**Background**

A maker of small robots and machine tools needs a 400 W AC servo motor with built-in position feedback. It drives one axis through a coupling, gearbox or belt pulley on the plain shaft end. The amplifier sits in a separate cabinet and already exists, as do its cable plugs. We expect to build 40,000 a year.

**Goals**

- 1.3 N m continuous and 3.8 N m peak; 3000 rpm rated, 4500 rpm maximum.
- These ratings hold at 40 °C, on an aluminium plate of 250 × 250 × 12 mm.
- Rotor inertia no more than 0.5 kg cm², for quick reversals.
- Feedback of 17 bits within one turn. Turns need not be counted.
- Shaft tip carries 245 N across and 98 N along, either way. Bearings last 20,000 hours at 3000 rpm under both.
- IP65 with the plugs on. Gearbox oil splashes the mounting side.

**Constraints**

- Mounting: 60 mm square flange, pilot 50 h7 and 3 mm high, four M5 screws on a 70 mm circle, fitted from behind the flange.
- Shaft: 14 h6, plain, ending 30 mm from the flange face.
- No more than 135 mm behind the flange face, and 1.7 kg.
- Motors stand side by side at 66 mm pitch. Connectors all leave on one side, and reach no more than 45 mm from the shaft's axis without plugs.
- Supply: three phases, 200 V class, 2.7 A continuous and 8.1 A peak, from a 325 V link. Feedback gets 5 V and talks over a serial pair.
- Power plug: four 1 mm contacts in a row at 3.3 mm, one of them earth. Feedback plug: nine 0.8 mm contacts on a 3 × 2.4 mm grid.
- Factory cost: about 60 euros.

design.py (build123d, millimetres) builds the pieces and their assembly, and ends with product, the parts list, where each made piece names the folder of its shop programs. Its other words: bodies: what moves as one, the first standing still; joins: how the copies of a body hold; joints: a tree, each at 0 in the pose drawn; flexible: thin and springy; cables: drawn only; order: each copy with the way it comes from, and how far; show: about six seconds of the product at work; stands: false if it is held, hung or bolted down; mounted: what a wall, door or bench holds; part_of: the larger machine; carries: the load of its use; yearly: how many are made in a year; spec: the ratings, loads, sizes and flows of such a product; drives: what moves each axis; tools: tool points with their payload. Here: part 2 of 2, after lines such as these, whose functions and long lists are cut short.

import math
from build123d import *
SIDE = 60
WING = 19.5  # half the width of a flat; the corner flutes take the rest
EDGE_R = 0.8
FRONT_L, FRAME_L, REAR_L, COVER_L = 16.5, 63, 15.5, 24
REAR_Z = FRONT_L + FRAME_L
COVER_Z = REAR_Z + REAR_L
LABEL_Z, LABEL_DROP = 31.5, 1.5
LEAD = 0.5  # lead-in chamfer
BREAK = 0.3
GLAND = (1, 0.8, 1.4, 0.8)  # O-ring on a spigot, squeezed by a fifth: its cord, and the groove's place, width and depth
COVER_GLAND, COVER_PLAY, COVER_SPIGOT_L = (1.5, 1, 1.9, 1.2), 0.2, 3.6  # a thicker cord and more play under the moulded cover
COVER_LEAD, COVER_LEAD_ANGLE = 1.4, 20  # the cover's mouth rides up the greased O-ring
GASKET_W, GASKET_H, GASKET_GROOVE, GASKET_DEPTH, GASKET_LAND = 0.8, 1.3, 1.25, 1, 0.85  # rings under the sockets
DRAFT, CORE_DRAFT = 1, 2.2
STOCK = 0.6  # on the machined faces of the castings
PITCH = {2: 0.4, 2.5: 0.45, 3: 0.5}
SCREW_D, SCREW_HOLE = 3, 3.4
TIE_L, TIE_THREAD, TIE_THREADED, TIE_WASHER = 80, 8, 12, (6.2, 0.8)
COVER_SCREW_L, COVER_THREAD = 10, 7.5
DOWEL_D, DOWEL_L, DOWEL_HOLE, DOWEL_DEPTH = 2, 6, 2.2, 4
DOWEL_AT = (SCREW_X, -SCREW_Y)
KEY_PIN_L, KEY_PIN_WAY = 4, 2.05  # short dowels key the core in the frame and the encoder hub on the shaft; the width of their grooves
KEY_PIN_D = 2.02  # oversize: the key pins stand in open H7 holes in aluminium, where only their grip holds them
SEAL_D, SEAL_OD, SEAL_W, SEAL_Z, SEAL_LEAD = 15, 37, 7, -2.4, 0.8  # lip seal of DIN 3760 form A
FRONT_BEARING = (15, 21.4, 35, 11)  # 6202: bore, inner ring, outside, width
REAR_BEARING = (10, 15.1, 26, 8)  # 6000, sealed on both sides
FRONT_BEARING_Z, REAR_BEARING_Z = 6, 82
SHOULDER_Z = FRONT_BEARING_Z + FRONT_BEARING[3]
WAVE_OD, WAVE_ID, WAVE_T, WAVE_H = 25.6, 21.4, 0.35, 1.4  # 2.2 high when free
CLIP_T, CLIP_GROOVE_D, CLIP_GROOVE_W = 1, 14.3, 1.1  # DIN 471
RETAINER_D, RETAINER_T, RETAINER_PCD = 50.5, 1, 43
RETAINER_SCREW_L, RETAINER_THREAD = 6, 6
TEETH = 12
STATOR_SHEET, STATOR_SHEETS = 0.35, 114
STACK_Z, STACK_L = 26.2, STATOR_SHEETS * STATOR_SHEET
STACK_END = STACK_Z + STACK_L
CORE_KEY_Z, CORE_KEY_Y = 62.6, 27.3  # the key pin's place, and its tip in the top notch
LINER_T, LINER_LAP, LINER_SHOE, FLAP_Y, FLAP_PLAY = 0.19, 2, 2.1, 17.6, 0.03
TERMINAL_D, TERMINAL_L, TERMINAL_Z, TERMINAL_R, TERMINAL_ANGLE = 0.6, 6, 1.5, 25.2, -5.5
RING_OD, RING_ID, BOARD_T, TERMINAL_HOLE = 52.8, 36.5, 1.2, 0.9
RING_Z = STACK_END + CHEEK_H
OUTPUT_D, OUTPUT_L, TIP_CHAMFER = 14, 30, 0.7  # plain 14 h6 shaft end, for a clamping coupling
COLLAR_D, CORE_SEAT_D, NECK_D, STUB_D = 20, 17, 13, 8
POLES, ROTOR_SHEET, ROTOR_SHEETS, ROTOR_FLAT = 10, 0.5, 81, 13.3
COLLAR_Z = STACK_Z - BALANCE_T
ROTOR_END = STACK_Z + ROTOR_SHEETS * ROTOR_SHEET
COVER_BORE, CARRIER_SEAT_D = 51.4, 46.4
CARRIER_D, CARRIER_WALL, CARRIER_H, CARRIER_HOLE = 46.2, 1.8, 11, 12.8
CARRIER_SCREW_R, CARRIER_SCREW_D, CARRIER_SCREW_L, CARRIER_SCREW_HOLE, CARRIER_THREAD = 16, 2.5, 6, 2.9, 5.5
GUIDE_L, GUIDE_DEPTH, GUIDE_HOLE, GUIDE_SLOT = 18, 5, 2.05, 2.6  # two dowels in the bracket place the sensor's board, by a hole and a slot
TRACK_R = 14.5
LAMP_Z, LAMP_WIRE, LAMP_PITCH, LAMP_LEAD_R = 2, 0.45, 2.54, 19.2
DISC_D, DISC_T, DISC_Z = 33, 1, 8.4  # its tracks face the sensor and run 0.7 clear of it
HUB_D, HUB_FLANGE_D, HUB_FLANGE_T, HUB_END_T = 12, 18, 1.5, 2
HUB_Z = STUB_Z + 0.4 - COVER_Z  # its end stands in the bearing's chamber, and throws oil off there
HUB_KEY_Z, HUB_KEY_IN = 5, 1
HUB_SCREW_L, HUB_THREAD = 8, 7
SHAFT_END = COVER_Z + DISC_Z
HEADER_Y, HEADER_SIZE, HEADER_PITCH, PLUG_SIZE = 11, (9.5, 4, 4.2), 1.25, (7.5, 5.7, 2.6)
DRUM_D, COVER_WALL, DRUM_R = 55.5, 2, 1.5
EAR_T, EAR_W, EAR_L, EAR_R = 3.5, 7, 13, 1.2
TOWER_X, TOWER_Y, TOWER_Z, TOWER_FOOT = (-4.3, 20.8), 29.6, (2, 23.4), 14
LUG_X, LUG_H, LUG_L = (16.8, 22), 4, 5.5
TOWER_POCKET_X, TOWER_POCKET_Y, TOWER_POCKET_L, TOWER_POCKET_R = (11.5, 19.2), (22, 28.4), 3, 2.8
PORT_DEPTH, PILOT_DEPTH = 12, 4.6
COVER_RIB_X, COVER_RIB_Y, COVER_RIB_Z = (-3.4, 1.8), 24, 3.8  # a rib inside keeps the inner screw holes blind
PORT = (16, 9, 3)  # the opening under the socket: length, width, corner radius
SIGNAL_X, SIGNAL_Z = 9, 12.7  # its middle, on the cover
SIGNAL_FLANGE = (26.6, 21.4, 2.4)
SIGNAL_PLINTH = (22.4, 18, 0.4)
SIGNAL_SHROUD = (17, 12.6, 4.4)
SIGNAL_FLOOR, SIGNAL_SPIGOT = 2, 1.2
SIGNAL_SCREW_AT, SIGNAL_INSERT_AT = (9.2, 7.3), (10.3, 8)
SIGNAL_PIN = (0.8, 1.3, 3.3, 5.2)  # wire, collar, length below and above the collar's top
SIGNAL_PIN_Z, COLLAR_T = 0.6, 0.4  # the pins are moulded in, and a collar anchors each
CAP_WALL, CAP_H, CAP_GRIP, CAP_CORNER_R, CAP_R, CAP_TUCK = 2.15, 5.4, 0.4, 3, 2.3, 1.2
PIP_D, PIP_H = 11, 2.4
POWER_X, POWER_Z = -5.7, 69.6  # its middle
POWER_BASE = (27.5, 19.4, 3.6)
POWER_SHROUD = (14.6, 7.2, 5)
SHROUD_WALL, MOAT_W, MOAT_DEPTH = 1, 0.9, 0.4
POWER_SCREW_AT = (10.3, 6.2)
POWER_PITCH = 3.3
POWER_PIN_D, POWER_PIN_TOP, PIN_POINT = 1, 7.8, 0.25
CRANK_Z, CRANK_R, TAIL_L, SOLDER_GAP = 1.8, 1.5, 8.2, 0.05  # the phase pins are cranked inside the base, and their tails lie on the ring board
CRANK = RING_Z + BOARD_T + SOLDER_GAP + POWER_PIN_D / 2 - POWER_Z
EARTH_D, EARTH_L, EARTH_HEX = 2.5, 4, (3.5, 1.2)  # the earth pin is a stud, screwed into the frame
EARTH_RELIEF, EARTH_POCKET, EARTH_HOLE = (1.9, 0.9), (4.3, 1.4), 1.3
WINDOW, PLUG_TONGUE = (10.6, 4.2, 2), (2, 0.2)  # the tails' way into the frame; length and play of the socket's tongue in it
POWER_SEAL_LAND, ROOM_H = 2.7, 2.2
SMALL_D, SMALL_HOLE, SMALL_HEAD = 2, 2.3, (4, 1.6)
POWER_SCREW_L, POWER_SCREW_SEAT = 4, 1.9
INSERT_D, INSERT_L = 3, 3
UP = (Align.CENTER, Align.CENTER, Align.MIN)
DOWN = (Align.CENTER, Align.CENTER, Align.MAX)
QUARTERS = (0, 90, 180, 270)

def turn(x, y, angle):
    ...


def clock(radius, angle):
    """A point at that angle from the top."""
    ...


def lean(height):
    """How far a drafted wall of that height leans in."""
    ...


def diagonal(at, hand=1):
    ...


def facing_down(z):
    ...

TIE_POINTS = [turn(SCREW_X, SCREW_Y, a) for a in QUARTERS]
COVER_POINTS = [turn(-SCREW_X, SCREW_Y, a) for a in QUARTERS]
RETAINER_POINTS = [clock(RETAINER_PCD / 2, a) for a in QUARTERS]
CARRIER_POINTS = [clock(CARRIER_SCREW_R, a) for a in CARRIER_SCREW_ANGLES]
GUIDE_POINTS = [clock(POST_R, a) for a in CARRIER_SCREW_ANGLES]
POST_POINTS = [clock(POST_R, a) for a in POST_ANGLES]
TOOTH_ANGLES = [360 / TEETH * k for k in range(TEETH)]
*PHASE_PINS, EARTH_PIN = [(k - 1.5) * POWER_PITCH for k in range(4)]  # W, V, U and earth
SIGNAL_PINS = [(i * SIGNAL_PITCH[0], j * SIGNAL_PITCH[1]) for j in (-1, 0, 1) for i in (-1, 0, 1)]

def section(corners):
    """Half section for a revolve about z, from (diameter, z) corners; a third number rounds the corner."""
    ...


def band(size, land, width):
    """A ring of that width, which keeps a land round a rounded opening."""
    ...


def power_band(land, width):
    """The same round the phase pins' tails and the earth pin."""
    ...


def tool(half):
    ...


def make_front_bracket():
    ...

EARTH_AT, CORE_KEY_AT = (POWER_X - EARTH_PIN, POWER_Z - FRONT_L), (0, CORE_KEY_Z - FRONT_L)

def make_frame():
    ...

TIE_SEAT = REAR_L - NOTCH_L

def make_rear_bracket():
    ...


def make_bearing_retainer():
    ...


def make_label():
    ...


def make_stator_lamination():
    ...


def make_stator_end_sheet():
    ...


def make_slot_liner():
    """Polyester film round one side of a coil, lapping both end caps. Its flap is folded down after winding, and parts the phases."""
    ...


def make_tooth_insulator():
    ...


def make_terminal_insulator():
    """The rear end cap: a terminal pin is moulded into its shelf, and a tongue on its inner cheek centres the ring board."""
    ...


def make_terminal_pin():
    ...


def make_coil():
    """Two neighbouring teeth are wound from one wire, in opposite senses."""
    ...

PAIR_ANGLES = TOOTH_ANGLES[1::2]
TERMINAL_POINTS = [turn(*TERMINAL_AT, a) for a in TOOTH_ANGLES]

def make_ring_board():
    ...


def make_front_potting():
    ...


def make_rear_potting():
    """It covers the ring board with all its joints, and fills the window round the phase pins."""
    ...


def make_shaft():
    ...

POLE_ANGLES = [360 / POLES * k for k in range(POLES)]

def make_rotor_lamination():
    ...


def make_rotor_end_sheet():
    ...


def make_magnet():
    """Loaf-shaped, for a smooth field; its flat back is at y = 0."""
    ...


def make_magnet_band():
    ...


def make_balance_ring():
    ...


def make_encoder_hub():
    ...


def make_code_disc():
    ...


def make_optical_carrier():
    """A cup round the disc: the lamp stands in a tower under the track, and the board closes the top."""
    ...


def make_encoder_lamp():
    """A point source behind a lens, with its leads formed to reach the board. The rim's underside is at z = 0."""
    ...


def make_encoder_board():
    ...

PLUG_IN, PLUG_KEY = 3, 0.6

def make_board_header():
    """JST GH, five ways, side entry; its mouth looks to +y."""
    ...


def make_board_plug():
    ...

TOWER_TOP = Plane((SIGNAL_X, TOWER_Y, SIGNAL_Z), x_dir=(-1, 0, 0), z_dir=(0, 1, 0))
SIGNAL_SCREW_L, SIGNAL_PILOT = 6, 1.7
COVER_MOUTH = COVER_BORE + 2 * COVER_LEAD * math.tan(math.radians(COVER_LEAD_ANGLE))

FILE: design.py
COVER_ROOM = [
    (0, 0), (COVER_MOUTH, 0), (COVER_BORE, COVER_LEAD), (COVER_BORE, COVER_SPIGOT_L - BREAK),
    (COVER_BORE - 2 * lean(COVER_L - COVER_WALL - COVER_SPIGOT_L), COVER_L - COVER_WALL, COVER_WALL / 2), (0, COVER_L - COVER_WALL),
]


def cover_room():
    with BuildPart() as room:
        revolve(section(COVER_ROOM), Axis.Z)
        with BuildSketch(facing_down(COVER_L - COVER_WALL)):
            with Locations((COVER_RIB_X[0], -COVER_RIB_Y)):
                RectangleRounded(COVER_RIB_X[1] - COVER_RIB_X[0], TOWER_Y - COVER_RIB_Y, LEAD, align=(Align.MIN, Align.MAX))
        extrude(amount=COVER_L - COVER_WALL - COVER_RIB_Z, taper=0.6 * DRAFT, mode=Mode.SUBTRACT)
    return room.part


def tower_pocket():
    """Cores out the tower behind the head of a tie screw."""
    width = TOWER_POCKET_X[1] - TOWER_POCKET_X[0]
    with BuildPart() as pocket:
        with BuildSketch(Plane.XY.offset(TOWER_Z[0])):
            with Locations((sum(TOWER_POCKET_X) / 2, sum(TOWER_POCKET_Y) / 2)):
                RectangleRounded(width, TOWER_POCKET_Y[1] - TOWER_POCKET_Y[0], TOWER_POCKET_R)
            with Locations((LUG_X[0], TOWER_Y - LUG_H)):
                Rectangle(width, LUG_H, align=Align.MIN, mode=Mode.SUBTRACT)
            Circle(DRUM_D / 2, mode=Mode.SUBTRACT)
        extrude(amount=TOWER_POCKET_L)
    return pocket.part


def make_encoder_cover():
    flat, wing = [v - lean(REAR_L + STOCK) for v in (SIDE / 2, WING)]  # the ears follow the bracket
    with BuildPart() as cover:
        Cylinder(DRUM_D / 2, TOWER_Z[0], align=UP)
        extrude(cover.faces().sort_by(Axis.Z)[-1], amount=COVER_L - TOWER_Z[0], taper=DRAFT)
        fillet(cover.edges().sort_by(Axis.Z)[-1], DRUM_R)
        with BuildSketch():
            with Locations(*[Rot(0, 0, a) * Pos(EAR_W / 2 - wing, flat - EAR_L / 2) for a in QUARTERS]):
                RectangleRounded(EAR_W, EAR_L, EAR_R)
        extrude(amount=EAR_T, taper=DRAFT)
        with BuildSketch(Plane.XZ.offset(-TOWER_Y)):
            taper = lean(TOWER_Z[1] - TOWER_Z[0])
            Polygon((TOWER_X[0], TOWER_Z[0]), (TOWER_X[1], TOWER_Z[0]), (TOWER_X[1] - taper, TOWER_Z[1]), (TOWER_X[0] + taper, TOWER_Z[1]), align=None)
        extrude(amount=TOWER_Y - TOWER_FOOT)
        with BuildSketch(Plane.XY.offset(TOWER_Z[0])):
            with Locations((LUG_X[0], TOWER_Y - LUG_H)):
                Rectangle(LUG_X[1] - LUG_X[0], LUG_H, align=Align.MIN)
        extrude(amount=LUG_L)
        add(tower_pocket(), mode=Mode.SUBTRACT)
        add(cover_room(), mode=Mode.SUBTRACT)
        with BuildSketch(Plane(TOWER_TOP.origin, TOWER_TOP.x_dir, -TOWER_TOP.z_dir)):
            RectangleRounded(*PORT)
        extrude(amount=PORT_DEPTH, taper=DRAFT, mode=Mode.SUBTRACT)
        with Locations(*[TOWER_TOP * Pos(x, y) for x, y in diagonal(SIGNAL_SCREW_AT, -1)]):
            Cone(SIGNAL_PILOT / 2 - 0.05, SIGNAL_PILOT / 2, PILOT_DEPTH, align=DOWN, mode=Mode.SUBTRACT)
        with Locations(*[TOWER_TOP * Pos(x, y) for x, y in diagonal(SIGNAL_INSERT_AT)]):
            Cylinder(INSERT_D / 2, INSERT_L, align=DOWN, mode=Mode.SUBTRACT)
        with Locations(*COVER_POINTS):
            Cylinder(SCREW_HOLE / 2, EAR_T, align=UP, mode=Mode.SUBTRACT)
    return cover.part


# ---------------------------------------------------------------- sockets

SUNK_HEAD, SUNK_BY = (3.6, 0.8), 0.4
SOCKET_EDGE_R, SIGNAL_CORNER_R, PLINTH_R, POWER_SHROUD_R, POWER_SHROUD_WALL = 0.4, 1.2, 5, 1.7, 0.9
SHROUD_R, SIGNAL_KEY, SIGNAL_SPIGOT_PLAY = 2.4, (2, 1.6), 0.3
POWER_KEY = (1, 1.4)
FRONT_CORE, FRONT_CORE_Y, END_CORE, END_CORE_X = (14.6, 3.4, 1), -6.7, (2.6, 6, 1), 11.2  # cored out from below


def make_encoder_socket():
    length, width, thick = SIGNAL_FLANGE
    with BuildPart() as socket:
        with BuildSketch():
            RectangleRounded(length, width, SIGNAL_CORNER_R)
        extrude(amount=thick, taper=DRAFT)
        fillet(socket.edges().group_by(Axis.Z)[-1], SOCKET_EDGE_R)
        with BuildSketch(Plane.XY.offset(thick)):
            RectangleRounded(*SIGNAL_PLINTH[:2], PLINTH_R)
        extrude(amount=SIGNAL_PLINTH[2], taper=30)
        with BuildSketch(Plane.XY.offset(thick + SIGNAL_PLINTH[2])):
            RectangleRounded(*SIGNAL_SHROUD[:2], SHROUD_R)
        extrude(amount=SIGNAL_SHROUD[2] - SIGNAL_PLINTH[2], taper=DRAFT / 2)
        with BuildSketch(facing_down(thick + SIGNAL_SHROUD[2])):
            RectangleRounded(SIGNAL_SHROUD[0] - 2 * SHROUD_WALL, SIGNAL_SHROUD[1] - 2 * SHROUD_WALL, SHROUD_R - SHROUD_WALL)
            with Locations((SIGNAL_SHROUD[0] / 2 - SHROUD_WALL, 0)):
                Rectangle(*SIGNAL_KEY, mode=Mode.SUBTRACT)
        extrude(amount=thick + SIGNAL_SHROUD[2] - SIGNAL_FLOOR, taper=DRAFT / 2, mode=Mode.SUBTRACT)
        with BuildSketch(facing_down(0)):
            RectangleRounded(PORT[0] - SIGNAL_SPIGOT_PLAY, PORT[1] - SIGNAL_SPIGOT_PLAY, PORT[2])
        extrude(amount=SIGNAL_SPIGOT, taper=15)
        extrude(band(PORT, GASKET_LAND, GASKET_GROOVE), amount=GASKET_DEPTH, mode=Mode.SUBTRACT)
        add(signal_pins(), mode=Mode.SUBTRACT)
        with Locations(*diagonal(SIGNAL_INSERT_AT), *diagonal(SIGNAL_SCREW_AT, -1)):
            Cylinder(SMALL_HOLE / 2, thick + SIGNAL_PLINTH[2], align=UP, mode=Mode.SUBTRACT)
        with Locations(*[(x, y, thick - SUNK_BY - SUNK_HEAD[1]) for x, y in diagonal(SIGNAL_SCREW_AT, -1)]):
            add(tool(section([(0, 0), (SMALL_D, 0), (SUNK_HEAD[0], SUNK_HEAD[1]), (SUNK_HEAD[0], thick), (0, thick)])), mode=Mode.SUBTRACT)
    return socket.part


CAP_ROOM = (SIGNAL_SHROUD[0] - CAP_GRIP, SIGNAL_SHROUD[1] - CAP_GRIP, SIGNAL_SHROUD[2] - SIGNAL_PLINTH[2])


def make_socket_cap():
    with BuildPart() as cap:
        with BuildSketch():
            RectangleRounded(CAP_ROOM[0] + 2 * CAP_WALL, CAP_ROOM[1] + 2 * CAP_WALL, CAP_CORNER_R)
        extrude(amount=CAP_H)
        fillet(cap.edges().group_by(Axis.Z)[-1], CAP_R)
        fillet(cap.edges().group_by(Axis.Z)[0], CAP_TUCK)
        with BuildSketch(Plane.XZ):
            with BuildLine():
                Spline((PIP_D / 2, CAP_H - 0.05), (PIP_D / 5, CAP_H + 0.62 * PIP_H), (0, CAP_H + PIP_H), tangents=((-1, 0.2), (-1, 0)))
                Polyline((0, CAP_H + PIP_H), (0, CAP_H - 0.05), (PIP_D / 2, CAP_H - 0.05))
            make_face()
        revolve(axis=Axis.Z)
        with BuildSketch():
            RectangleRounded(*CAP_ROOM[:2], SHROUD_R)
        extrude(amount=CAP_ROOM[2], taper=DRAFT / 2, mode=Mode.SUBTRACT)
    return cap.part


def make_power_socket():
    length, width, thick = POWER_BASE
    with BuildPart() as socket:
        with BuildSketch():
            RectangleRounded(length, width, EDGE_R)
        extrude(amount=thick, taper=DRAFT)
        fillet(socket.edges().group_by(Axis.Z)[-1], SOCKET_EDGE_R)
        with Locations((0, 0, thick - MOAT_DEPTH)):  # seat of the plug's seal
            add(extrude(band((*POWER_SHROUD[:2], POWER_SHROUD_R), 0, MOAT_W), amount=MOAT_DEPTH, mode=Mode.PRIVATE), mode=Mode.SUBTRACT)
        with BuildSketch(Plane.XY.offset(thick)):
            RectangleRounded(*POWER_SHROUD[:2], POWER_SHROUD_R)
        extrude(amount=POWER_SHROUD[2], taper=DRAFT / 2)
        with BuildSketch(facing_down(thick + POWER_SHROUD[2])):
            RectangleRounded(POWER_SHROUD[0] - 2 * POWER_SHROUD_WALL, POWER_SHROUD[1] - 2 * POWER_SHROUD_WALL, POWER_SHROUD_R - POWER_SHROUD_WALL)
            with Locations((POWER_PITCH, SHROUD_WALL - POWER_SHROUD[1] / 2)):
                Rectangle(*POWER_KEY, mode=Mode.SUBTRACT)
        extrude(amount=POWER_SHROUD[2], taper=DRAFT / 2, mode=Mode.SUBTRACT)
        with BuildSketch():
            with Locations((0, FRONT_CORE_Y)):
                RectangleRounded(*FRONT_CORE)
            with GridLocations(2 * END_CORE_X, 0, 2, 1):
                RectangleRounded(*END_CORE)
        extrude(amount=ROOM_H, taper=DRAFT, mode=Mode.SUBTRACT)
        extrude(power_band(POWER_SEAL_LAND, GASKET_GROOVE), amount=GASKET_DEPTH, mode=Mode.SUBTRACT)
        with BuildSketch(facing_down(0)):
            with Locations((PHASE_PINS[1], -CRANK)):
                RectangleRounded(WINDOW[0] - PLUG_TONGUE[1], WINDOW[1] - PLUG_TONGUE[1], WINDOW[2] - PLUG_TONGUE[1] / 2)
        extrude(amount=PLUG_TONGUE[0], taper=3 * DRAFT)
        with Locations((EARTH_PIN, 0)):
            across, deep = EARTH_POCKET
            add(tool(section([(0, 0), (across, 0), (across - 0.1, deep), (EARTH_HOLE + 2 * BREAK, deep), (EARTH_HOLE, deep + BREAK), (EARTH_HOLE, thick), (0, thick)])), mode=Mode.SUBTRACT)
        add(power_pins(), mode=Mode.SUBTRACT)
        with Locations(*[(x, y, thick) for x, y in diagonal(POWER_SCREW_AT, -1)]):
            CounterBoreHole(SMALL_HOLE / 2, SMALL_HEAD[0] / 2 + 0.15, thick - POWER_SCREW_SEAT)
        with Locations(*[(x, y, thick) for x, y in diagonal(POWER_SCREW_AT)]):
            CounterBoreHole(SMALL_HOLE / 2, INSERT_D / 2, INSERT_L)
    return socket.part


def pin_profile(sizes):
    """A headed contact; the top of its collar is at z = 0."""
    d, collar, tail, length = sizes
    return [(0, -tail), (d, -tail), (d, -COLLAR_T), (collar, -COLLAR_T), (collar, 0), (d, 0), (d, length - d / 2), (d / 2, length), (0, length)]


def make_signal_pin():
    with BuildPart() as contact:
        revolve(section(pin_profile(SIGNAL_PIN)), Axis.Z)
    return contact.part


def make_power_pin():
    """A phase contact, cranked to the rear. The socket's underside is at z = 0."""
    with BuildPart() as contact:
        with BuildLine(Plane.YZ):
            FilletPolyline((0, POWER_PIN_TOP), (0, CRANK_Z), (CRANK, CRANK_Z), (CRANK, -TAIL_L), radius=CRANK_R)
        with BuildSketch(Plane.XY.offset(POWER_PIN_TOP)):
            Circle(POWER_PIN_D / 2)
        sweep()
        chamfer([end.edge() for end in contact.faces().filter_by(GeomType.PLANE)], PIN_POINT)
    return contact.part


CONTACT_TIP = [(0, POWER_PIN_TOP), (POWER_PIN_D - 2 * PIN_POINT, POWER_PIN_TOP), (POWER_PIN_D, POWER_PIN_TOP - PIN_POINT)]


def make_earth_pin():
    """Its hexagon bears on the frame, left bare there, at z = 0."""
    neck, relief = EARTH_RELIEF
    with BuildPart() as stud:
        revolve(section([*CONTACT_TIP, (POWER_PIN_D, 0), (neck, 0), (neck, -relief), (EARTH_D, -relief), *shank(EARTH_D, EARTH_L)]), Axis.Z)
        with BuildSketch():
            RegularPolygon(EARTH_HEX[0] / 2, 6, major_radius=False)
        extrude(amount=EARTH_HEX[1])
    return stud.part


def power_pins():
    return [Pos(x, 0) * make_power_pin() for x in PHASE_PINS]


def signal_pins():
    return [Pos(x, y, SIGNAL_PIN_Z) * make_signal_pin() for x, y in SIGNAL_PINS]


GASKET_PLAY = (GASKET_GROOVE - GASKET_W) / 2


def make_power_gasket():
    with BuildPart() as seal:
        extrude(power_band(POWER_SEAL_LAND + GASKET_PLAY, GASKET_W), amount=GASKET_H)
    return seal.part


def make_signal_gasket():
    with BuildPart() as seal:
        extrude(band(PORT, GASKET_LAND + GASKET_PLAY, GASKET_W), amount=GASKET_H)
    return seal.part


# ---------------------------------------------------------------- standard parts


def ball_circle(bearing):
    """Radius of the balls' path, and of a ball."""
    return (bearing[0] + bearing[2]) / 4, (bearing[2] - bearing[0]) * 0.15


def inner_ring(bearing):
    bore, land, _, width = bearing
    path, ball = ball_circle(bearing)
    with BuildPart() as part:
        revolve(section([(bore + 2 * BREAK, 0), (land, 0), (land, width), (bore + 2 * BREAK, width), (bore, width - BREAK), (bore, BREAK)]), Axis.Z)
        with Locations((0, 0, width / 2)):
            Torus(path, ball + 0.02, mode=Mode.SUBTRACT)
    return part.part


def outer_ring(bearing):
    bore, land, outside, width = bearing
    path, ball = ball_circle(bearing)
    race, gap = outside - (land - bore), land + 0.2
    half = [(race, 0.8), (gap, 0.8), (gap, BREAK), (race, BREAK), (race, 0), (outside - 2 * BREAK, 0), (outside, BREAK)]
    with BuildPart() as part:
        revolve(section([*half, *[(d, width - z) for d, z in half[::-1]]]), Axis.Z)
        with Locations((0, 0, width / 2)):
            Torus(path, ball)
    return part.part


def make_oil_seal():
    """DIN 3760 A: its back is at z = 0, and the open side with the garter spring looks to +z."""
    d, od, w = SEAL_D, SEAL_OD, SEAL_W
    case = [(od - 1, 0), (od, 0.7), (od, w - BREAK), (od - 2 * BREAK, w), (od - 4, w), (od - 4.6, w - 0.4), (od - 5, 2.4), (od - 6.4, 1.8)]
    lip = [(d + 5, 1.8), (d + 4.4, 2.6), (d + 7, 3), (d + 7, 4.6), (d + 7.6, 4.8), (d + 7.6, 5.3), (d + 6.8, 5.8), (d + 2.2, 5.8), (d, 4.4), (d + 2.6, 1.8), (d + 3, 0)]
    with BuildPart() as seal:
        revolve(section([*case, *lip]), Axis.Z)
        with Locations((0, 0, 3.8)):
            Torus(d / 2 + 3.5, 0.65)
    return seal.part


def make_wave_washer():
    wave = (WAVE_H - WAVE_T) / 2
    rims = [Edge.make_spline([(*turn(d / 2, 0, a), wave + wave * math.cos(math.radians(3 * a))) for a in range(0, 360, 10)], periodic=True) for d in (WAVE_ID, WAVE_OD)]
    with BuildPart() as washer:
        extrude(Face.make_surface_from_curves(*rims), amount=WAVE_T, dir=(0, 0, 1))
    return washer.part


def make_circlip():
    inner, lug, back, gap = CLIP_GROOVE_D / 2, 3.6, 2.2, 3.3
    with BuildPart() as clip:
        with BuildSketch():
            with Locations((0, 0.2 * back)):
                Circle(inner + 0.8 * back)
            with Locations((0, -0.6 * inner)):
                Rectangle(3 * gap, inner + lug, align=(Align.CENTER, Align.MAX))
            Circle(inner + lug, mode=Mode.INTERSECT)
            Circle(inner, mode=Mode.SUBTRACT)
            Rectangle(gap, SIDE, align=(Align.CENTER, Align.MAX), mode=Mode.SUBTRACT)
            with Locations((-gap, -8.4), (gap, -8.4)):
                Circle(0.85, mode=Mode.SUBTRACT)
        extrude(amount=CLIP_T)
    return clip.part


def o_ring(bore, cord):
    with BuildPart() as part:
        Torus((bore + cord) / 2, cord / 2)
    return part.part


def shank(d, length):
    return [(d, -length + 0.12 * d), (0.76 * d, -length), (0, -length)]


def cross_screw(d, length, head, top):
    """A screw with a cross recess; head lists its corners from the top down to the shank."""
    with BuildPart() as screw:
        revolve(section([(0, top), *head, *shank(d, length)]), Axis.Z)
        for angle in (0, 90):
            with BuildSketch(Plane.XZ.rotated((0, 0, angle))):
                Polygon((-0.5 * d, top), (-0.15 * d, top - 0.5 * d), (0.15 * d, top - 0.5 * d), (0.5 * d, top), align=None)
            extrude(amount=0.1 * d, both=True, mode=Mode.SUBTRACT)
    return screw.part


def pan_screw(d, length, across, high):
    return cross_screw(d, length, [(0.57 * across, high), (0.86 * across, 0.76 * high), (across, 0.45 * high), (across, 0), (d, 0)], high)


def make_tie_screw():
    """Pan head with a captive spring washer, which bears at z = 0."""
    across, high = TIE_WASHER
    head = [(3.2, 2.4), (4.8, 1.8), (5.6, 1.1), (5.6, 0)]
    return cross_screw(SCREW_D, TIE_L - high, [*[(d, z + high) for d, z in head], (across, high), (across, 0), (SCREW_D, 0)], 2.4 + high)


def socket_screw(d, length, head, key):
    top = head[0][1]
    with BuildPart() as screw:
        revolve(section([(0, top), *head, (d, 0), *shank(d, length)]), Axis.Z)
        with BuildSketch(Plane.XY.offset(top)):
            RegularPolygon(key / 2, 6, major_radius=False)
        extrude(amount=-0.6 * top, mode=Mode.SUBTRACT)
    return screw.part


def make_insert():
    with BuildPart() as insert:
        Cylinder(INSERT_D / 2, INSERT_L, align=DOWN)
        Hole(SMALL_D / 2)
    return insert.part


def make_dowel(length=DOWEL_L, d=DOWEL_D):
    with BuildPart() as dowel:
        Cylinder(d / 2, length, align=UP)
        chamfer(dowel.edges().filter_by(GeomType.CIRCLE), 0.2)
    return dowel.part


# ---------------------------------------------------------------- the motor

MOTOR = Location(Plane((0, 0, SIDE / 2), x_dir=(-1, 0, 0), z_dir=(0, 1, 0)))  # it lies on its lower flat, the shaft to -y
FLIP, UPRIGHT = Rot(0, 180, 0), Rot(-90, 0, 0)
STACK_MIDDLE = STACK_Z + STACK_L / 2
BOARD_Z = COVER_Z + CARRIER_H
GROOVE_MIDDLE, COVER_GROOVE_MIDDLE = [start + width / 2 for _, start, width, _ in (GLAND, COVER_GLAND)]
PLUG_Y, PLUG_Z = HEADER_Y - HEADER_SIZE[1] / 2 + PLUG_IN - PLUG_SIZE[1] / 2, BOARD_Z + BOARD_T + HEADER_SIZE[2] / 2


def at(z, x=0, y=0, angle=0):
    return MOTOR * Pos(x, y, z) * Rot(0, 0, angle)


def world(x, y, z):
    return [-x, z, y + SIDE / 2]


POWER = Pos(*world(POWER_X, SIDE / 2, POWER_Z))
SIGNAL = Pos(*world(SIGNAL_X, TOWER_Y, COVER_Z + SIGNAL_Z))

if __name__ == "__main__":
    stator_sheet, rotor_sheet, liner, insulator, coil = make_stator_lamination(), make_rotor_lamination(), make_slot_liner(), make_tooth_insulator(), make_coil()
    magnet, balance_ring, label, dowel, insert = make_magnet(), make_balance_ring(), make_label(), make_dowel(), make_insert()
    power_pin, signal_pin, key_pin, guide_pin = make_power_pin(), make_signal_pin(), make_dowel(KEY_PIN_L, KEY_PIN_D), make_dowel(GUIDE_L)
    terminal_insulator, terminal_pin = make_terminal_insulator(), make_terminal_pin()
    tie_screw, cover_screw = make_tie_screw(), pan_screw(SCREW_D, COVER_SCREW_L, 5.6, 2.4)
    carrier_screw, board_screw = pan_screw(CARRIER_SCREW_D, CARRIER_SCREW_L, 5, 2.1), pan_screw(2.2, 6.5, 4.2, 1.8)
    button_screw = socket_screw(SCREW_D, RETAINER_SCREW_L, [(2.6, 1.65), (4.3, 1.15), (5.2, 0.65), (5.7, 0.25), (5.7, 0)], 2)
    power_screw = pan_screw(SMALL_D, POWER_SCREW_L, *SMALL_HEAD)
    signal_screw = cross_screw(SMALL_D, SIGNAL_SCREW_L, [(SUNK_HEAD[0], 0), (SMALL_D, -SUNK_HEAD[1])], 0)

    assembly = Compound(children=[
        at(0) * make_front_bracket(),  # Front bracket-1
        at(FRONT_L) * make_frame(),  # Frame-1
        at(REAR_Z) * make_rear_bracket(),  # Rear bracket-1
        at(COVER_Z) * make_encoder_cover(),  # Encoder cover-1
        *[at(z - DOWEL_L / 2 + way * 0.5, *DOWEL_AT) * dowel for z, way in ((FRONT_L, -1), (REAR_Z, 1))],  # Dowel
        at(FRONT_L + GROOVE_MIDDLE) * o_ring(54, GLAND[0]),  # Front O-ring-1
        at(REAR_Z - GROOVE_MIDDLE) * o_ring(51, GLAND[0]),  # Rear O-ring-1
        at(COVER_Z + COVER_GROOVE_MIDDLE) * o_ring(48.5, COVER_GLAND[0]),  # Cover O-ring-1
        *[at(REAR_Z + TIE_SEAT, x, y) * tie_screw for x, y in TIE_POINTS],  # Tie screw
        *[at(COVER_Z + EAR_T, x, y) * cover_screw for x, y in COVER_POINTS],  # Cover screw
        *[at(LABEL_Z, side * SIDE / 2, -LABEL_DROP) * Rot(0, side * 90, 0) * label for side in (1, -1)],  # Label
        *[at(STACK_Z + k * STATOR_SHEET) * stator_sheet for k in range(STATOR_SHEETS - 1)],  # Stator lamination
        at(STACK_END - STATOR_SHEET) * make_stator_end_sheet(),  # Stator end sheet-1
        at(CORE_KEY_Z, 0, CORE_KEY_Y) * UPRIGHT * key_pin,  # Key pin-1
        *[at(STACK_MIDDLE, angle=a) * hand * liner for a in TOOTH_ANGLES for hand in (Pos(), FLIP)],  # Slot liner
        *[at(STACK_Z, angle=a) * FLIP * insulator for a in TOOTH_ANGLES],  # Tooth insulator
        *[at(STACK_END, angle=a) * terminal_insulator for a in TOOTH_ANGLES],  # Terminal insulator
        *[at(STACK_END + TERMINAL_Z, x, y) * terminal_pin for x, y in TERMINAL_POINTS],  # Terminal pin
        *[at(STACK_MIDDLE, angle=a) * coil for a in PAIR_ANGLES],  # Coil
        at(RING_Z) * make_ring_board(),  # Ring board-1
        at(STACK_Z) * FLIP * make_front_potting(),  # Front potting-1
        at(STACK_END) * make_rear_potting(),  # Rear potting-1
        at(0) * make_shaft(),  # Shaft-1
        *[at(STACK_Z + k * ROTOR_SHEET) * rotor_sheet for k in range(ROTOR_SHEETS - 1)],  # Rotor lamination
        at(ROTOR_END - ROTOR_SHEET) * make_rotor_end_sheet(),  # Rotor end sheet-1
        *[at(z) * balance_ring for z in (COLLAR_Z, ROTOR_END)],  # Balance ring
        *[at(STACK_Z, angle=a) * Pos(0, ROTOR_FLAT) * magnet for a in POLE_ANGLES],  # Magnet
        at(STACK_Z) * make_magnet_band(),  # Magnet band-1
        at(FRONT_BEARING_Z) * inner_ring(FRONT_BEARING),  # Front bearing inner ring-1
        at(FRONT_BEARING_Z) * outer_ring(FRONT_BEARING),  # Front bearing outer ring-1
        at(REAR_BEARING_Z) * inner_ring(REAR_BEARING),  # Rear bearing inner ring-1
        at(REAR_BEARING_Z) * outer_ring(REAR_BEARING),  # Rear bearing outer ring-1
        at(FRONT_BEARING_Z - CLIP_T) * make_circlip(),  # Circlip-1
        at(SHOULDER_Z) * make_bearing_retainer(),  # Bearing retainer-1
        *[at(SHOULDER_Z + RETAINER_T, x, y) * button_screw for x, y in RETAINER_POINTS],  # Retainer screw
        at(REAR_BEARING_Z + REAR_BEARING[3]) * make_wave_washer(),  # Wave washer-1
        at(SEAL_Z + SEAL_W) * FLIP * make_oil_seal(),  # Oil seal-1
        *[at(COVER_Z - GUIDE_DEPTH, x, y) * guide_pin for x, y in GUIDE_POINTS],  # Encoder dowel
        at(COVER_Z) * make_optical_carrier(),  # Optical carrier-1
        *[at(COVER_Z + CARRIER_WALL, x, y) * carrier_screw for x, y in CARRIER_POINTS],  # Carrier screw
        at(COVER_Z + LAMP_Z, 0, -TRACK_R) * make_encoder_lamp(),  # Encoder LED-1
        at(COVER_Z + HUB_Z) * make_encoder_hub(),  # Encoder hub-1
        at(COVER_Z + HUB_KEY_Z, 0, STUB_D / 2 - HUB_KEY_IN) * UPRIGHT * key_pin,  # Key pin-2
        at(COVER_Z + DISC_Z) * make_code_disc(),  # Code disc-1
        at(SHAFT_END + HUB_END_T) * pan_screw(SCREW_D, HUB_SCREW_L, 5.6, 2.4),  # Hub screw-1
        at(BOARD_Z) * make_encoder_board(),  # Encoder board-1
        *[at(BOARD_Z + BOARD_T, x, y) * board_screw for x, y in POST_POINTS],  # Board screw
        at(BOARD_Z + BOARD_T, SIGNAL_X, HEADER_Y, 180) * make_board_header(),  # Board header-1
        at(PLUG_Z, SIGNAL_X, PLUG_Y) * make_board_plug(),  # Board plug-1
        POWER * make_power_socket(),  # Power socket-1
        POWER * Pos(0, 0, GASKET_DEPTH - GASKET_H) * make_power_gasket(),  # Power gasket-1
        *[POWER * Pos(x, 0) * power_pin for x in PHASE_PINS],  # Power pin
        POWER * Pos(EARTH_PIN, 0) * make_earth_pin(),  # Earth pin-1
        *[POWER * Pos(x, y, POWER_SCREW_SEAT) * power_screw for x, y in diagonal(POWER_SCREW_AT, -1)],  # Power socket screw
        *[POWER * Pos(x, y, POWER_BASE[2]) * insert for x, y in diagonal(POWER_SCREW_AT)],  # Plug insert
        *[SIGNAL * Pos(x, y) * insert for x, y in diagonal(SIGNAL_INSERT_AT)],  # Plug insert
        SIGNAL * make_encoder_socket(),  # Encoder socket-1
        SIGNAL * Pos(0, 0, GASKET_DEPTH - GASKET_H) * make_signal_gasket(),  # Signal gasket-1
        *[SIGNAL * Pos(x, y, SIGNAL_PIN_Z) * signal_pin for x, y in SIGNAL_PINS],  # Signal pin
        *[SIGNAL * Pos(x, y, SIGNAL_FLANGE[2] - SUNK_BY) * signal_screw for x, y in diagonal(SIGNAL_SCREW_AT, -1)],  # Encoder socket screw
        SIGNAL * Pos(0, 0, SIGNAL_FLANGE[2] + SIGNAL_PLINTH[2]) * make_socket_cap(),  # Socket cap-1
    ])


def copies(name, count, first=1):
    return [f"{name}-{k}" for k in range(first, first + count)]


def made(name, material, finish, **more):
    return {name: {"folder": name.lower().replace(" ", "_"), "material": material, "finish": finish, **more}}


def put(names, way=None, travel=None, **more):
    names = [names] if isinstance(names, str) else names
    return {"put": names, **({"from": way, "travel": travel} if way else {}), **more}


def group(name, *steps):
    return {"group": name, "steps": list(steps)}


FRONT, REAR, ABOVE, BELOW = [0, -1, 0], [0, 1, 0], [0, 0, 1], [0, 0, -1]
STATOR_STACK = [*copies("Stator lamination", STATOR_SHEETS - 1), "Stator end sheet-1"]
ROTOR_STACK = [*copies("Rotor lamination", ROTOR_SHEETS - 1), "Rotor end sheet-1"]
FRONT_CAPS, REAR_CAPS, TERMINALS = copies("Tooth insulator", TEETH), copies("Terminal insulator", TEETH), copies("Terminal pin", TEETH)
LINERS, COILS, MAGNETS, PHASES = copies("Slot liner", 2 * TEETH), copies("Coil", TEETH // 2), copies("Magnet", POLES), copies("Power pin", 3)
COIL_ON = [COILS[(k - 1) % TEETH // 2] for k in range(TEETH)]  # by tooth
SIGNAL_LEAD_D = 0.6  # 28 AWG, ETFE
LOOP_Y, LOOP_R = (22, 16, -9), 2.2
SIGNAL_LEADS = [(5, "red plastic"), (8, "blue plastic"), (7, "white plastic"), (6, "black plastic"), (3, "green plastic")]  # pin and colour: 5 V, serial pair, 0 V, shield


def cable(d, finish, *points):
    return {"d": d, "finish": finish, "through": [["stator", world(*p), way] for p, way in points]}

def signal_lead(pin_index, way, finish):
    """From a signal pin's tail through the port, and in a loop behind the board to the plug: the cover can be held aside to unplug it."""
    x, y = SIGNAL_PINS[pin_index]
    lane, back = SIGNAL_X + way * HEADER_PITCH, PLUG_Z + 2 * LOOP_R
    tail = (SIGNAL_X - x, TOWER_Y + SIGNAL_PIN_Z - SIGNAL_PIN[2], COVER_Z + SIGNAL_Z + y)
    down = [(tail, BELOW), ((lane, LOOP_Y[0], PLUG_Z + 1), BELOW), ((lane, LOOP_Y[1], back), BELOW), ((lane, LOOP_Y[2], back), BELOW)]
    up = [((lane, LOOP_Y[2] - LOOP_R, PLUG_Z + LOOP_R), FRONT), ((lane, LOOP_Y[2], PLUG_Z), ABOVE), ((lane, PLUG_Y - PLUG_SIZE[1] / 2, PLUG_Z), ABOVE)]
    return cable(SIGNAL_LEAD_D, finish, *down, *up)


product = {
    "name": "AC servo motor, 400 W, 60 mm flange, with oil seal and encoder",
    "yearly": 40000,
    "pieces": {
        **made("Front bracket", "aluminium A380", "#a5a19e shot-blasted aluminium"),
        **made("Frame", "aluminium 6063-T6", "#47474a paint",
               threads=[{"male": False, "d": EARTH_D, "pitch": PITCH[EARTH_D], "from": [EARTH_AT[0], SIDE / 2, EARTH_AT[1]], "to": [EARTH_AT[0], SIDE / 2 - EARTH_L, EARTH_AT[1]]}]),
        **made("Rear bracket", "aluminium A380", "#a5a19e shot-blasted aluminium"),
        **made("Encoder cover", "PBT-GF30 V0", "#38393b plastic"),
        **made("Label", "PET", "white plastic"),
        **made("Stator lamination", "electrical steel M270-35A", "grey steel"),
        **made("Stator end sheet", "electrical steel M270-35A", "grey steel"),
        **made("Tooth insulator", "PPS-GF40", "#e6dfc8 plastic"),
        **made("Terminal insulator", "PPS-GF40", "#e6dfc8 plastic"),
        **made("Ring board", "FR4", "green"),
        **made("Shaft", "steel C45", "bright steel"),
        **made("Rotor lamination", "electrical steel M400-50A", "grey steel"),
        **made("Rotor end sheet", "electrical steel M400-50A", "grey steel"),
        **made("Balance ring", "brass C260", "brass"),
        **made("Bearing retainer", "stainless spring steel 301", "stainless steel"),
        **made("Optical carrier", "PPS-GF40", "black plastic"),
        **made("Encoder hub", "aluminium 6061-T6", "aluminium"),
        **made("Encoder board", "FR4", "green"),
        **made("Power socket", "PBT-GF30 V0", "#38393b plastic"),
        **made("Power gasket", "rubber NBR", "black rubber"),
        **made("Power pin", "brass C260", "gold"),
        **made("Earth pin", "brass C260", "gold", threads=[{"male": True, "d": EARTH_D, "pitch": PITCH[EARTH_D], "from": [0, 0, -EARTH_RELIEF[1]], "to": [0, 0, -EARTH_L]}]),
        **made("Encoder socket", "PBT-GF30 V0", "#38393b plastic"),
        **made("Signal gasket", "rubber NBR", "black rubber"),
        **made("Signal pin", "brass C260", "gold"),
        **made("Socket cap", "TPE", "#2e2f30 plastic"),
        "Coil": {"bought": "enamelled copper winding wire 0.5, grade 2, class 155, 2 x 46 turns", "material": "copper", "finish": "copper", "grams": 17.9},
        "Terminal pin": {"bought": "tinned terminal pin 0.6 x 6, pointed", "material": "phosphor bronze", "finish": "tinned", "grams": 0.015},
        "Slot liner": {"bought": "creased slot liner, polyester insulating film 0.19, class 130, 43.9 long", "material": "PET", "finish": "white plastic", "grams": 0.22},
        "Front potting": {"bought": "filled epoxy potting resin, class F, front end", "material": "epoxy resin", "finish": "clear", "grams": 5.5},
        "Rear potting": {"bought": "filled epoxy potting resin, class F, rear end", "material": "epoxy resin", "finish": "clear", "grams": 11},
        "Magnet": {"bought": "neodymium loaf magnet N48SH 40 x 7.9 x 3.15", "material": "neodymium", "finish": "nickel", "grams": 7.05},
        "Magnet band": {"bought": "glass fibre banding tape with epoxy, 0.15 thick", "material": "glass fibre", "finish": "#c9b56a plastic", "grams": 1.3},
        "Front bearing inner ring": {"bought": "BEARING 6202"},
        "Front bearing outer ring": {"bought": "BEARING 6202"},
        "Rear bearing inner ring": {"bought": "BEARING 6000"},
        "Rear bearing outer ring": {"bought": "BEARING 6000"},
        "Circlip": {"bought": "shaft circlip DIN 471 15 x 1, groove 14.3 x 1.1", "material": "spring steel", "finish": "blackened spring steel", "grams": 0.7, "flexible": True},
        "Wave washer": {"bought": "wave spring washer for bearing 6000, 25.6 x 21.4 x 0.35, free height 2.2, 44 N at 1.4", "material": "spring steel", "finish": "bright steel", "grams": 0.4, "flexible": True},
        "Oil seal": {"bought": "rotary shaft seal 15 x 37 x 7, type A, nbr, 6000 rpm", "material": "rubber NBR", "finish": "#35342f rubber", "grams": 10},
        "Front O-ring": {"bought": "ORING 54x1"},
        "Rear O-ring": {"bought": "ORING 51x1"},
        "Cover O-ring": {"bought": "ORING 48.5x1.5"},
        "Dowel": {"bought": "ISO2338 2x6"},
        "Key pin": {"bought": "oversize dowel pin 2.02 x 4, ground to +0.005 / 0", "material": "steel", "finish": "bright steel", "grams": 0.1},
        "Encoder dowel": {"bought": "ISO2338 2x18"},
        "Tie screw": {"bought": "motor through bolt M3 x 80, 8.8, cross pan head with captive spring washer", "material": "steel", "finish": "zinc steel", "grams": 4.8,
                      "threads": [{"male": True, "d": SCREW_D, "pitch": PITCH[SCREW_D], "from": [0, 0, TIE_WASHER[1] + TIE_THREADED - TIE_L], "to": [0, 0, TIE_WASHER[1] - TIE_L]}]},
        "Cover screw": {"bought": "ISO7045 M3x10"},
        "Retainer screw": {"bought": "ISO7380 M3x6"},
        "Carrier screw": {"bought": "ISO7045 M2.5x6"},
        "Hub screw": {"bought": "ISO7045 M3x8"},
        "Board screw": {"bought": "TAPPING 2.2x6.5"},
        "Power socket screw": {"bought": "ISO7045 M2x4", "finish": "zinc steel"},
        "Plug insert": {"bought": "INSERT M2x3", "finish": "nickel"},
        "Encoder socket screw": {"bought": "countersunk thread-forming screw for plastics 2 x 6", "material": "steel", "finish": "blackened steel", "grams": 0.15,
                                 "threads": [{"male": True, "d": SMALL_D, "pitch": -0.9, "from": [0, 0, -SUNK_HEAD[1]], "to": [0, 0, -SIGNAL_SCREW_L]}]},
        "Encoder LED": {"bought": "infrared LED for encoders, point source in a TO-46 can with collimating lens, 850 nm, 50 mA, formed leads", "material": "steel", "finish": "nickel", "grams": 0.35},
        "Code disc": {"bought": "chrome-on-glass code disc 33 x 12.1 x 1, nonius tracks of 512, 511 and 480 lines", "material": "glass", "finish": "clear", "grams": 1.85},
        "Board header": {"bought": "JST GH connector, 5 ways, side entry, 1 A", "material": "PA6", "finish": "#efe9d8 plastic", "grams": 0.2},
        "Board plug": {"bought": "JST GH connector, 5 ways, side entry, 1 A", "material": "PA6", "finish": "#efe9d8 plastic", "grams": 0.1},
    },
    "bodies": {
        "stator": ["Front bracket-1"],
        "rotor": ["Shaft-1", *ROTOR_STACK, *MAGNETS, "Magnet band-1", *copies("Balance ring", 2), "Front bearing inner ring-1", "Rear bearing inner ring-1", "Circlip-1", "Encoder hub-1", "Key pin-2", "Code disc-1", "Hub screw-1"],
    },
    "joins": [
        *[[a, b, "weld"] for a, b in zip(STATOR_STACK, STATOR_STACK[1:])],  # interlocked, with laser seams along the pack's back
        *[[sheet, "Frame-1", "press"] for sheet in STATOR_STACK],  # the frame is shrunk on
        *[[COIL_ON[k], name, "tie"] for k in range(TEETH) for name in (FRONT_CAPS[k], REAR_CAPS[k], LINERS[2 * k], LINERS[2 * k + 1])],
        *[[cap, pin, "overmould"] for cap, pin in zip(REAR_CAPS, TERMINALS)],
        *[[pin, name, "solder"] for pin, coil_name in zip(TERMINALS, COIL_ON) for name in (coil_name, "Ring board-1")],
        *[[pin, "Ring board-1", "solder"] for pin in PHASES],
        *[[resin, name, "glue"] for resin, end in (("Front potting-1", STATOR_STACK[0]), ("Rear potting-1", STATOR_STACK[-1])) for name in ("Frame-1", end, *COILS)],
        ["Rear potting-1", "Ring board-1", "glue"],
        *[[a, b, "press"] for a, b in zip(ROTOR_STACK, ROTOR_STACK[1:])],  # interlocked
        *[[name, "Shaft-1", "press"] for name in (*ROTOR_STACK, *copies("Balance ring", 2), "Front bearing inner ring-1", "Rear bearing inner ring-1")],
        *[[name, "Balance ring-1", "glue"] for name in MAGNETS],  # each stops on the front ring, and is bonded along its whole back to the core's flat too
        *[["Magnet band-1", name, "tie"] for name in MAGNETS],  # wound on under tension, and cured
        ["Oil seal-1", "Front bracket-1", "press"],  # its rubber rim is 0.2 larger than drawn
        ["Dowel-1", "Front bracket-1", "press"],
        *[[name, "Rear bracket-1", "press"] for name in ("Dowel-2", *copies("Encoder dowel", 2))],
        ["Key pin-1", "Frame-1", "press"],
        ["Key pin-2", "Encoder hub-1", "press"],
        ["Code disc-1", "Encoder hub-1", "glue"],
        ["Encoder LED-1", "Optical carrier-1", "glue"],
        ["Encoder LED-1", "Encoder board-1", "solder"],
        ["Board header-1", "Encoder board-1", "solder"],
        *[["Power socket-1", name, "overmould"] for name in PHASES],
        *[["Encoder socket-1", name, "overmould"] for name in copies("Signal pin", 9)],
        *[[name, "Power socket-1", "press"] for name in copies("Plug insert", 2)],  # knurled, and set hot
        *[[name, "Encoder cover-1", "press"] for name in copies("Plug insert", 2, 3)],  # knurled, and set hot
        ["Socket cap-1", "Encoder socket-1", "press"],
        *[[name, "Frame-1", "glue"] for name in copies("Label", 2)],
    ],
    "joints": [{"name": "shaft", "type": "hinge", "on": "stator", "moves": "rotor", "at": world(0, 0, FRONT_BEARING_Z + FRONT_BEARING[3] / 2), "axis": FRONT}],
    "drives": [{"joint": "shaft", "by": ["Coil-1", "Magnet-1"], "rated": 1.3, "peak": 3.8, "speed": 4500 * 6, "brake": False}],
    "tools": [{"on": "Shaft-1", "at": world(0, 0, -OUTPUT_L), "payload_kg": 25}],
    # Motor rail: three phases from the amplifier, 200 V class, 2.7 A rated and 8.1 A at peak. Power pins U, V, W, soldered to the ring board, terminal pins, coils in star; all of it lies in resin.
    # Earth: the earth pin is a stud of its own in the frame; the tie screws and bare joint faces bond both brackets to it.
    # Encoder rail: 5 V, 0.1 A from the amplifier. Signal pins, five leads (5 V, 0 V, serial pair, shield), plug, encoder board; the board feeds the LED.
    # No brake, fan, fuse or stop button: the amplifier limits current and overload, and its cabinet holds the breaker, the stop contactor and the dynamic brake.
    "cables": [signal_lead(index, way, colour) for way, (index, colour) in enumerate(SIGNAL_LEADS, -2)],
    "order": [
        *[group(name, put(stack[0]), *[put(sheet, REAR, 5) for sheet in stack[1:]]) for name, stack in (("stator pack", STATOR_STACK), ("rotor pack", ROTOR_STACK))],  # stacked in their dies
        *[group(f"terminal {k}", put(TERMINALS[k]), put(REAR_CAPS[k], FRONT, 8)) for k in range(TEETH)],  # moulded round the pin
        group("core",
              put("@stator pack"),
              *[put(LINERS[side::2], REAR, STACK_L + 3 * LINER_LAP) for side in (0, 1)],
              put(FRONT_CAPS, FRONT, 5),
              *[put(f"@terminal {k}", REAR, 5) for k in range(TEETH)],
              put(COILS, in_place="wound"),  # the core is opened at its hinges for winding; the liners' flaps are folded down, and it is closed again
              put("Ring board-1", REAR, 5)),
        group("rotor",
              put("Shaft-1"),
              *[put(name, REAR, SHAFT_END - COLLAR_Z + 2) for name in ("Balance ring-1", "@rotor pack")],
              *[put(name, [-clock(1, a)[0], 0, clock(1, a)[1]], 10) for name, a in zip(MAGNETS, POLE_ANGLES)],
              put("Balance ring-2", REAR, SHAFT_END - ROTOR_END + 2),
              put("Magnet band-1", in_place="wound"),
              put("Bearing retainer-1", FRONT, 52),
              put(["Front bearing inner ring-1", "Front bearing outer ring-1"], FRONT, 50),
              put("Circlip-1", FRONT, 40),
              put(["Rear bearing inner ring-1", "Rear bearing outer ring-1"], REAR, 25)),
        group("rear end",
              put("Rear bracket-1"),
              put(["Dowel-2", "Rear O-ring-1", "Wave washer-1"], FRONT, 18),
              put(copies("Encoder dowel", 2), REAR, 10)),
        group("power socket",
              put(PHASES),
              put("Power socket-1", ABOVE, 10),  # moulded round its pins
              put("Power gasket-1", BELOW, 12),
              put(copies("Plug insert", 2), ABOVE, 10)),
        group("stator",
              put("Frame-1"),
              put("Key pin-1", ABOVE, 6),
              put("@core", FRONT, FRAME_L),
              put("Earth pin-1", ABOVE, 8),
              put("@power socket", ABOVE, 12),  # its tails slide over the ring board's pads, and are soldered from the open rear
              put(copies("Power socket screw", 2), ABOVE, 15),
              put(["Front potting-1", "Rear potting-1"], in_place="poured")),  # one pour under vacuum round a mandrel, which also fills slots and notches
        group("optics", put("Optical carrier-1"), put("Encoder LED-1", FRONT, 16)),
        group("hub", put("Encoder hub-1"), put("Key pin-2", ABOVE, 8)),
        group("board", put("Encoder board-1"), put(["Board header-1", "Board plug-1"], REAR, 5)),  # the plug hangs on the encoder socket's leads, and goes in just before the cover
        group("encoder socket",
              put(copies("Signal pin", 9)),
              put("Encoder socket-1", ABOVE, 10),  # moulded round its pins
              put("Signal gasket-1", BELOW, 10)),
        group("cover",
              put("Encoder cover-1"),
              put(copies("Plug insert", 2, 3), ABOVE, 6),
              put("@encoder socket", ABOVE, 8),
              put(copies("Encoder socket screw", 2), ABOVE, 14)),
        put("Front bracket-1"),
        put(["Dowel-1", "Front O-ring-1"], REAR, 10),
        put("@rotor", REAR, 55),
        put(copies("Retainer screw", 4), REAR, 90),
        put("@stator", REAR, 90),
        put("@rear end", REAR, 30),
        put(copies("Tie screw", 4), REAR, 90),
        put("@optics", REAR, 15),
        put(copies("Carrier screw", 2), REAR, 20),
        put("@hub", REAR, 20),
        put("Hub screw-1", REAR, 12),
        put("Code disc-1", REAR, 12),  # centred under a camera while the shaft turns, and bonded with UV-curing glue
        put("@board", REAR, 6),
        put(copies("Board screw", 3), REAR, 12),  # direct current then locks the rotor, and the encoder stores that angle as its zero
        put("Cover O-ring-1", REAR, 18),  # greased, like the other two
        put("@cover", REAR, 20),
        put(copies("Cover screw", 4), REAR, 32),
        put("Oil seal-1", FRONT, 38),
        put("Socket cap-1", ABOVE, 8),
        put("Label-1", [-1, 0, 0], 5),
        put("Label-2", [1, 0, 0], 5),
    ],
    "show": [
        {"move": {"shaft": 90}, "seconds": 0.8},
        {"move": {"shaft": -90}, "seconds": 1},
        {"move": {"shaft": 1080}, "seconds": 2.5, "steady": True},
        {"move": {"shaft": 0}, "seconds": 1.7},
    ],
    "stands": False,
    "mounted": ["Front bracket-1"],
    "part_of": "servo axis of a robot or machine tool",
    "carries": [{"on": ["Shaft-1"], "newtons": 245}],
    "spec": {
        "grams": 1500,
        "size": [SIDE, OUTPUT_L + COVER_Z + COVER_L, None],
        "volts": 200,
        "watts": 400,
        "ip": 65,  # with both plugs screwed on
        "mates": [["Front bracket-1", "PCD 70"]],
        "loads": [
            {"on": "Shaft-1", "newtons": 245, "way": BELOW, "at": world(0, 0, -OUTPUT_L)},
            {"on": "Shaft-1", "newtons": 98, "way": REAR, "at": world(0, 0, -OUTPUT_L)},
            {"joint": "shaft", "newton_metres": 3.8},
        ],
    },
}
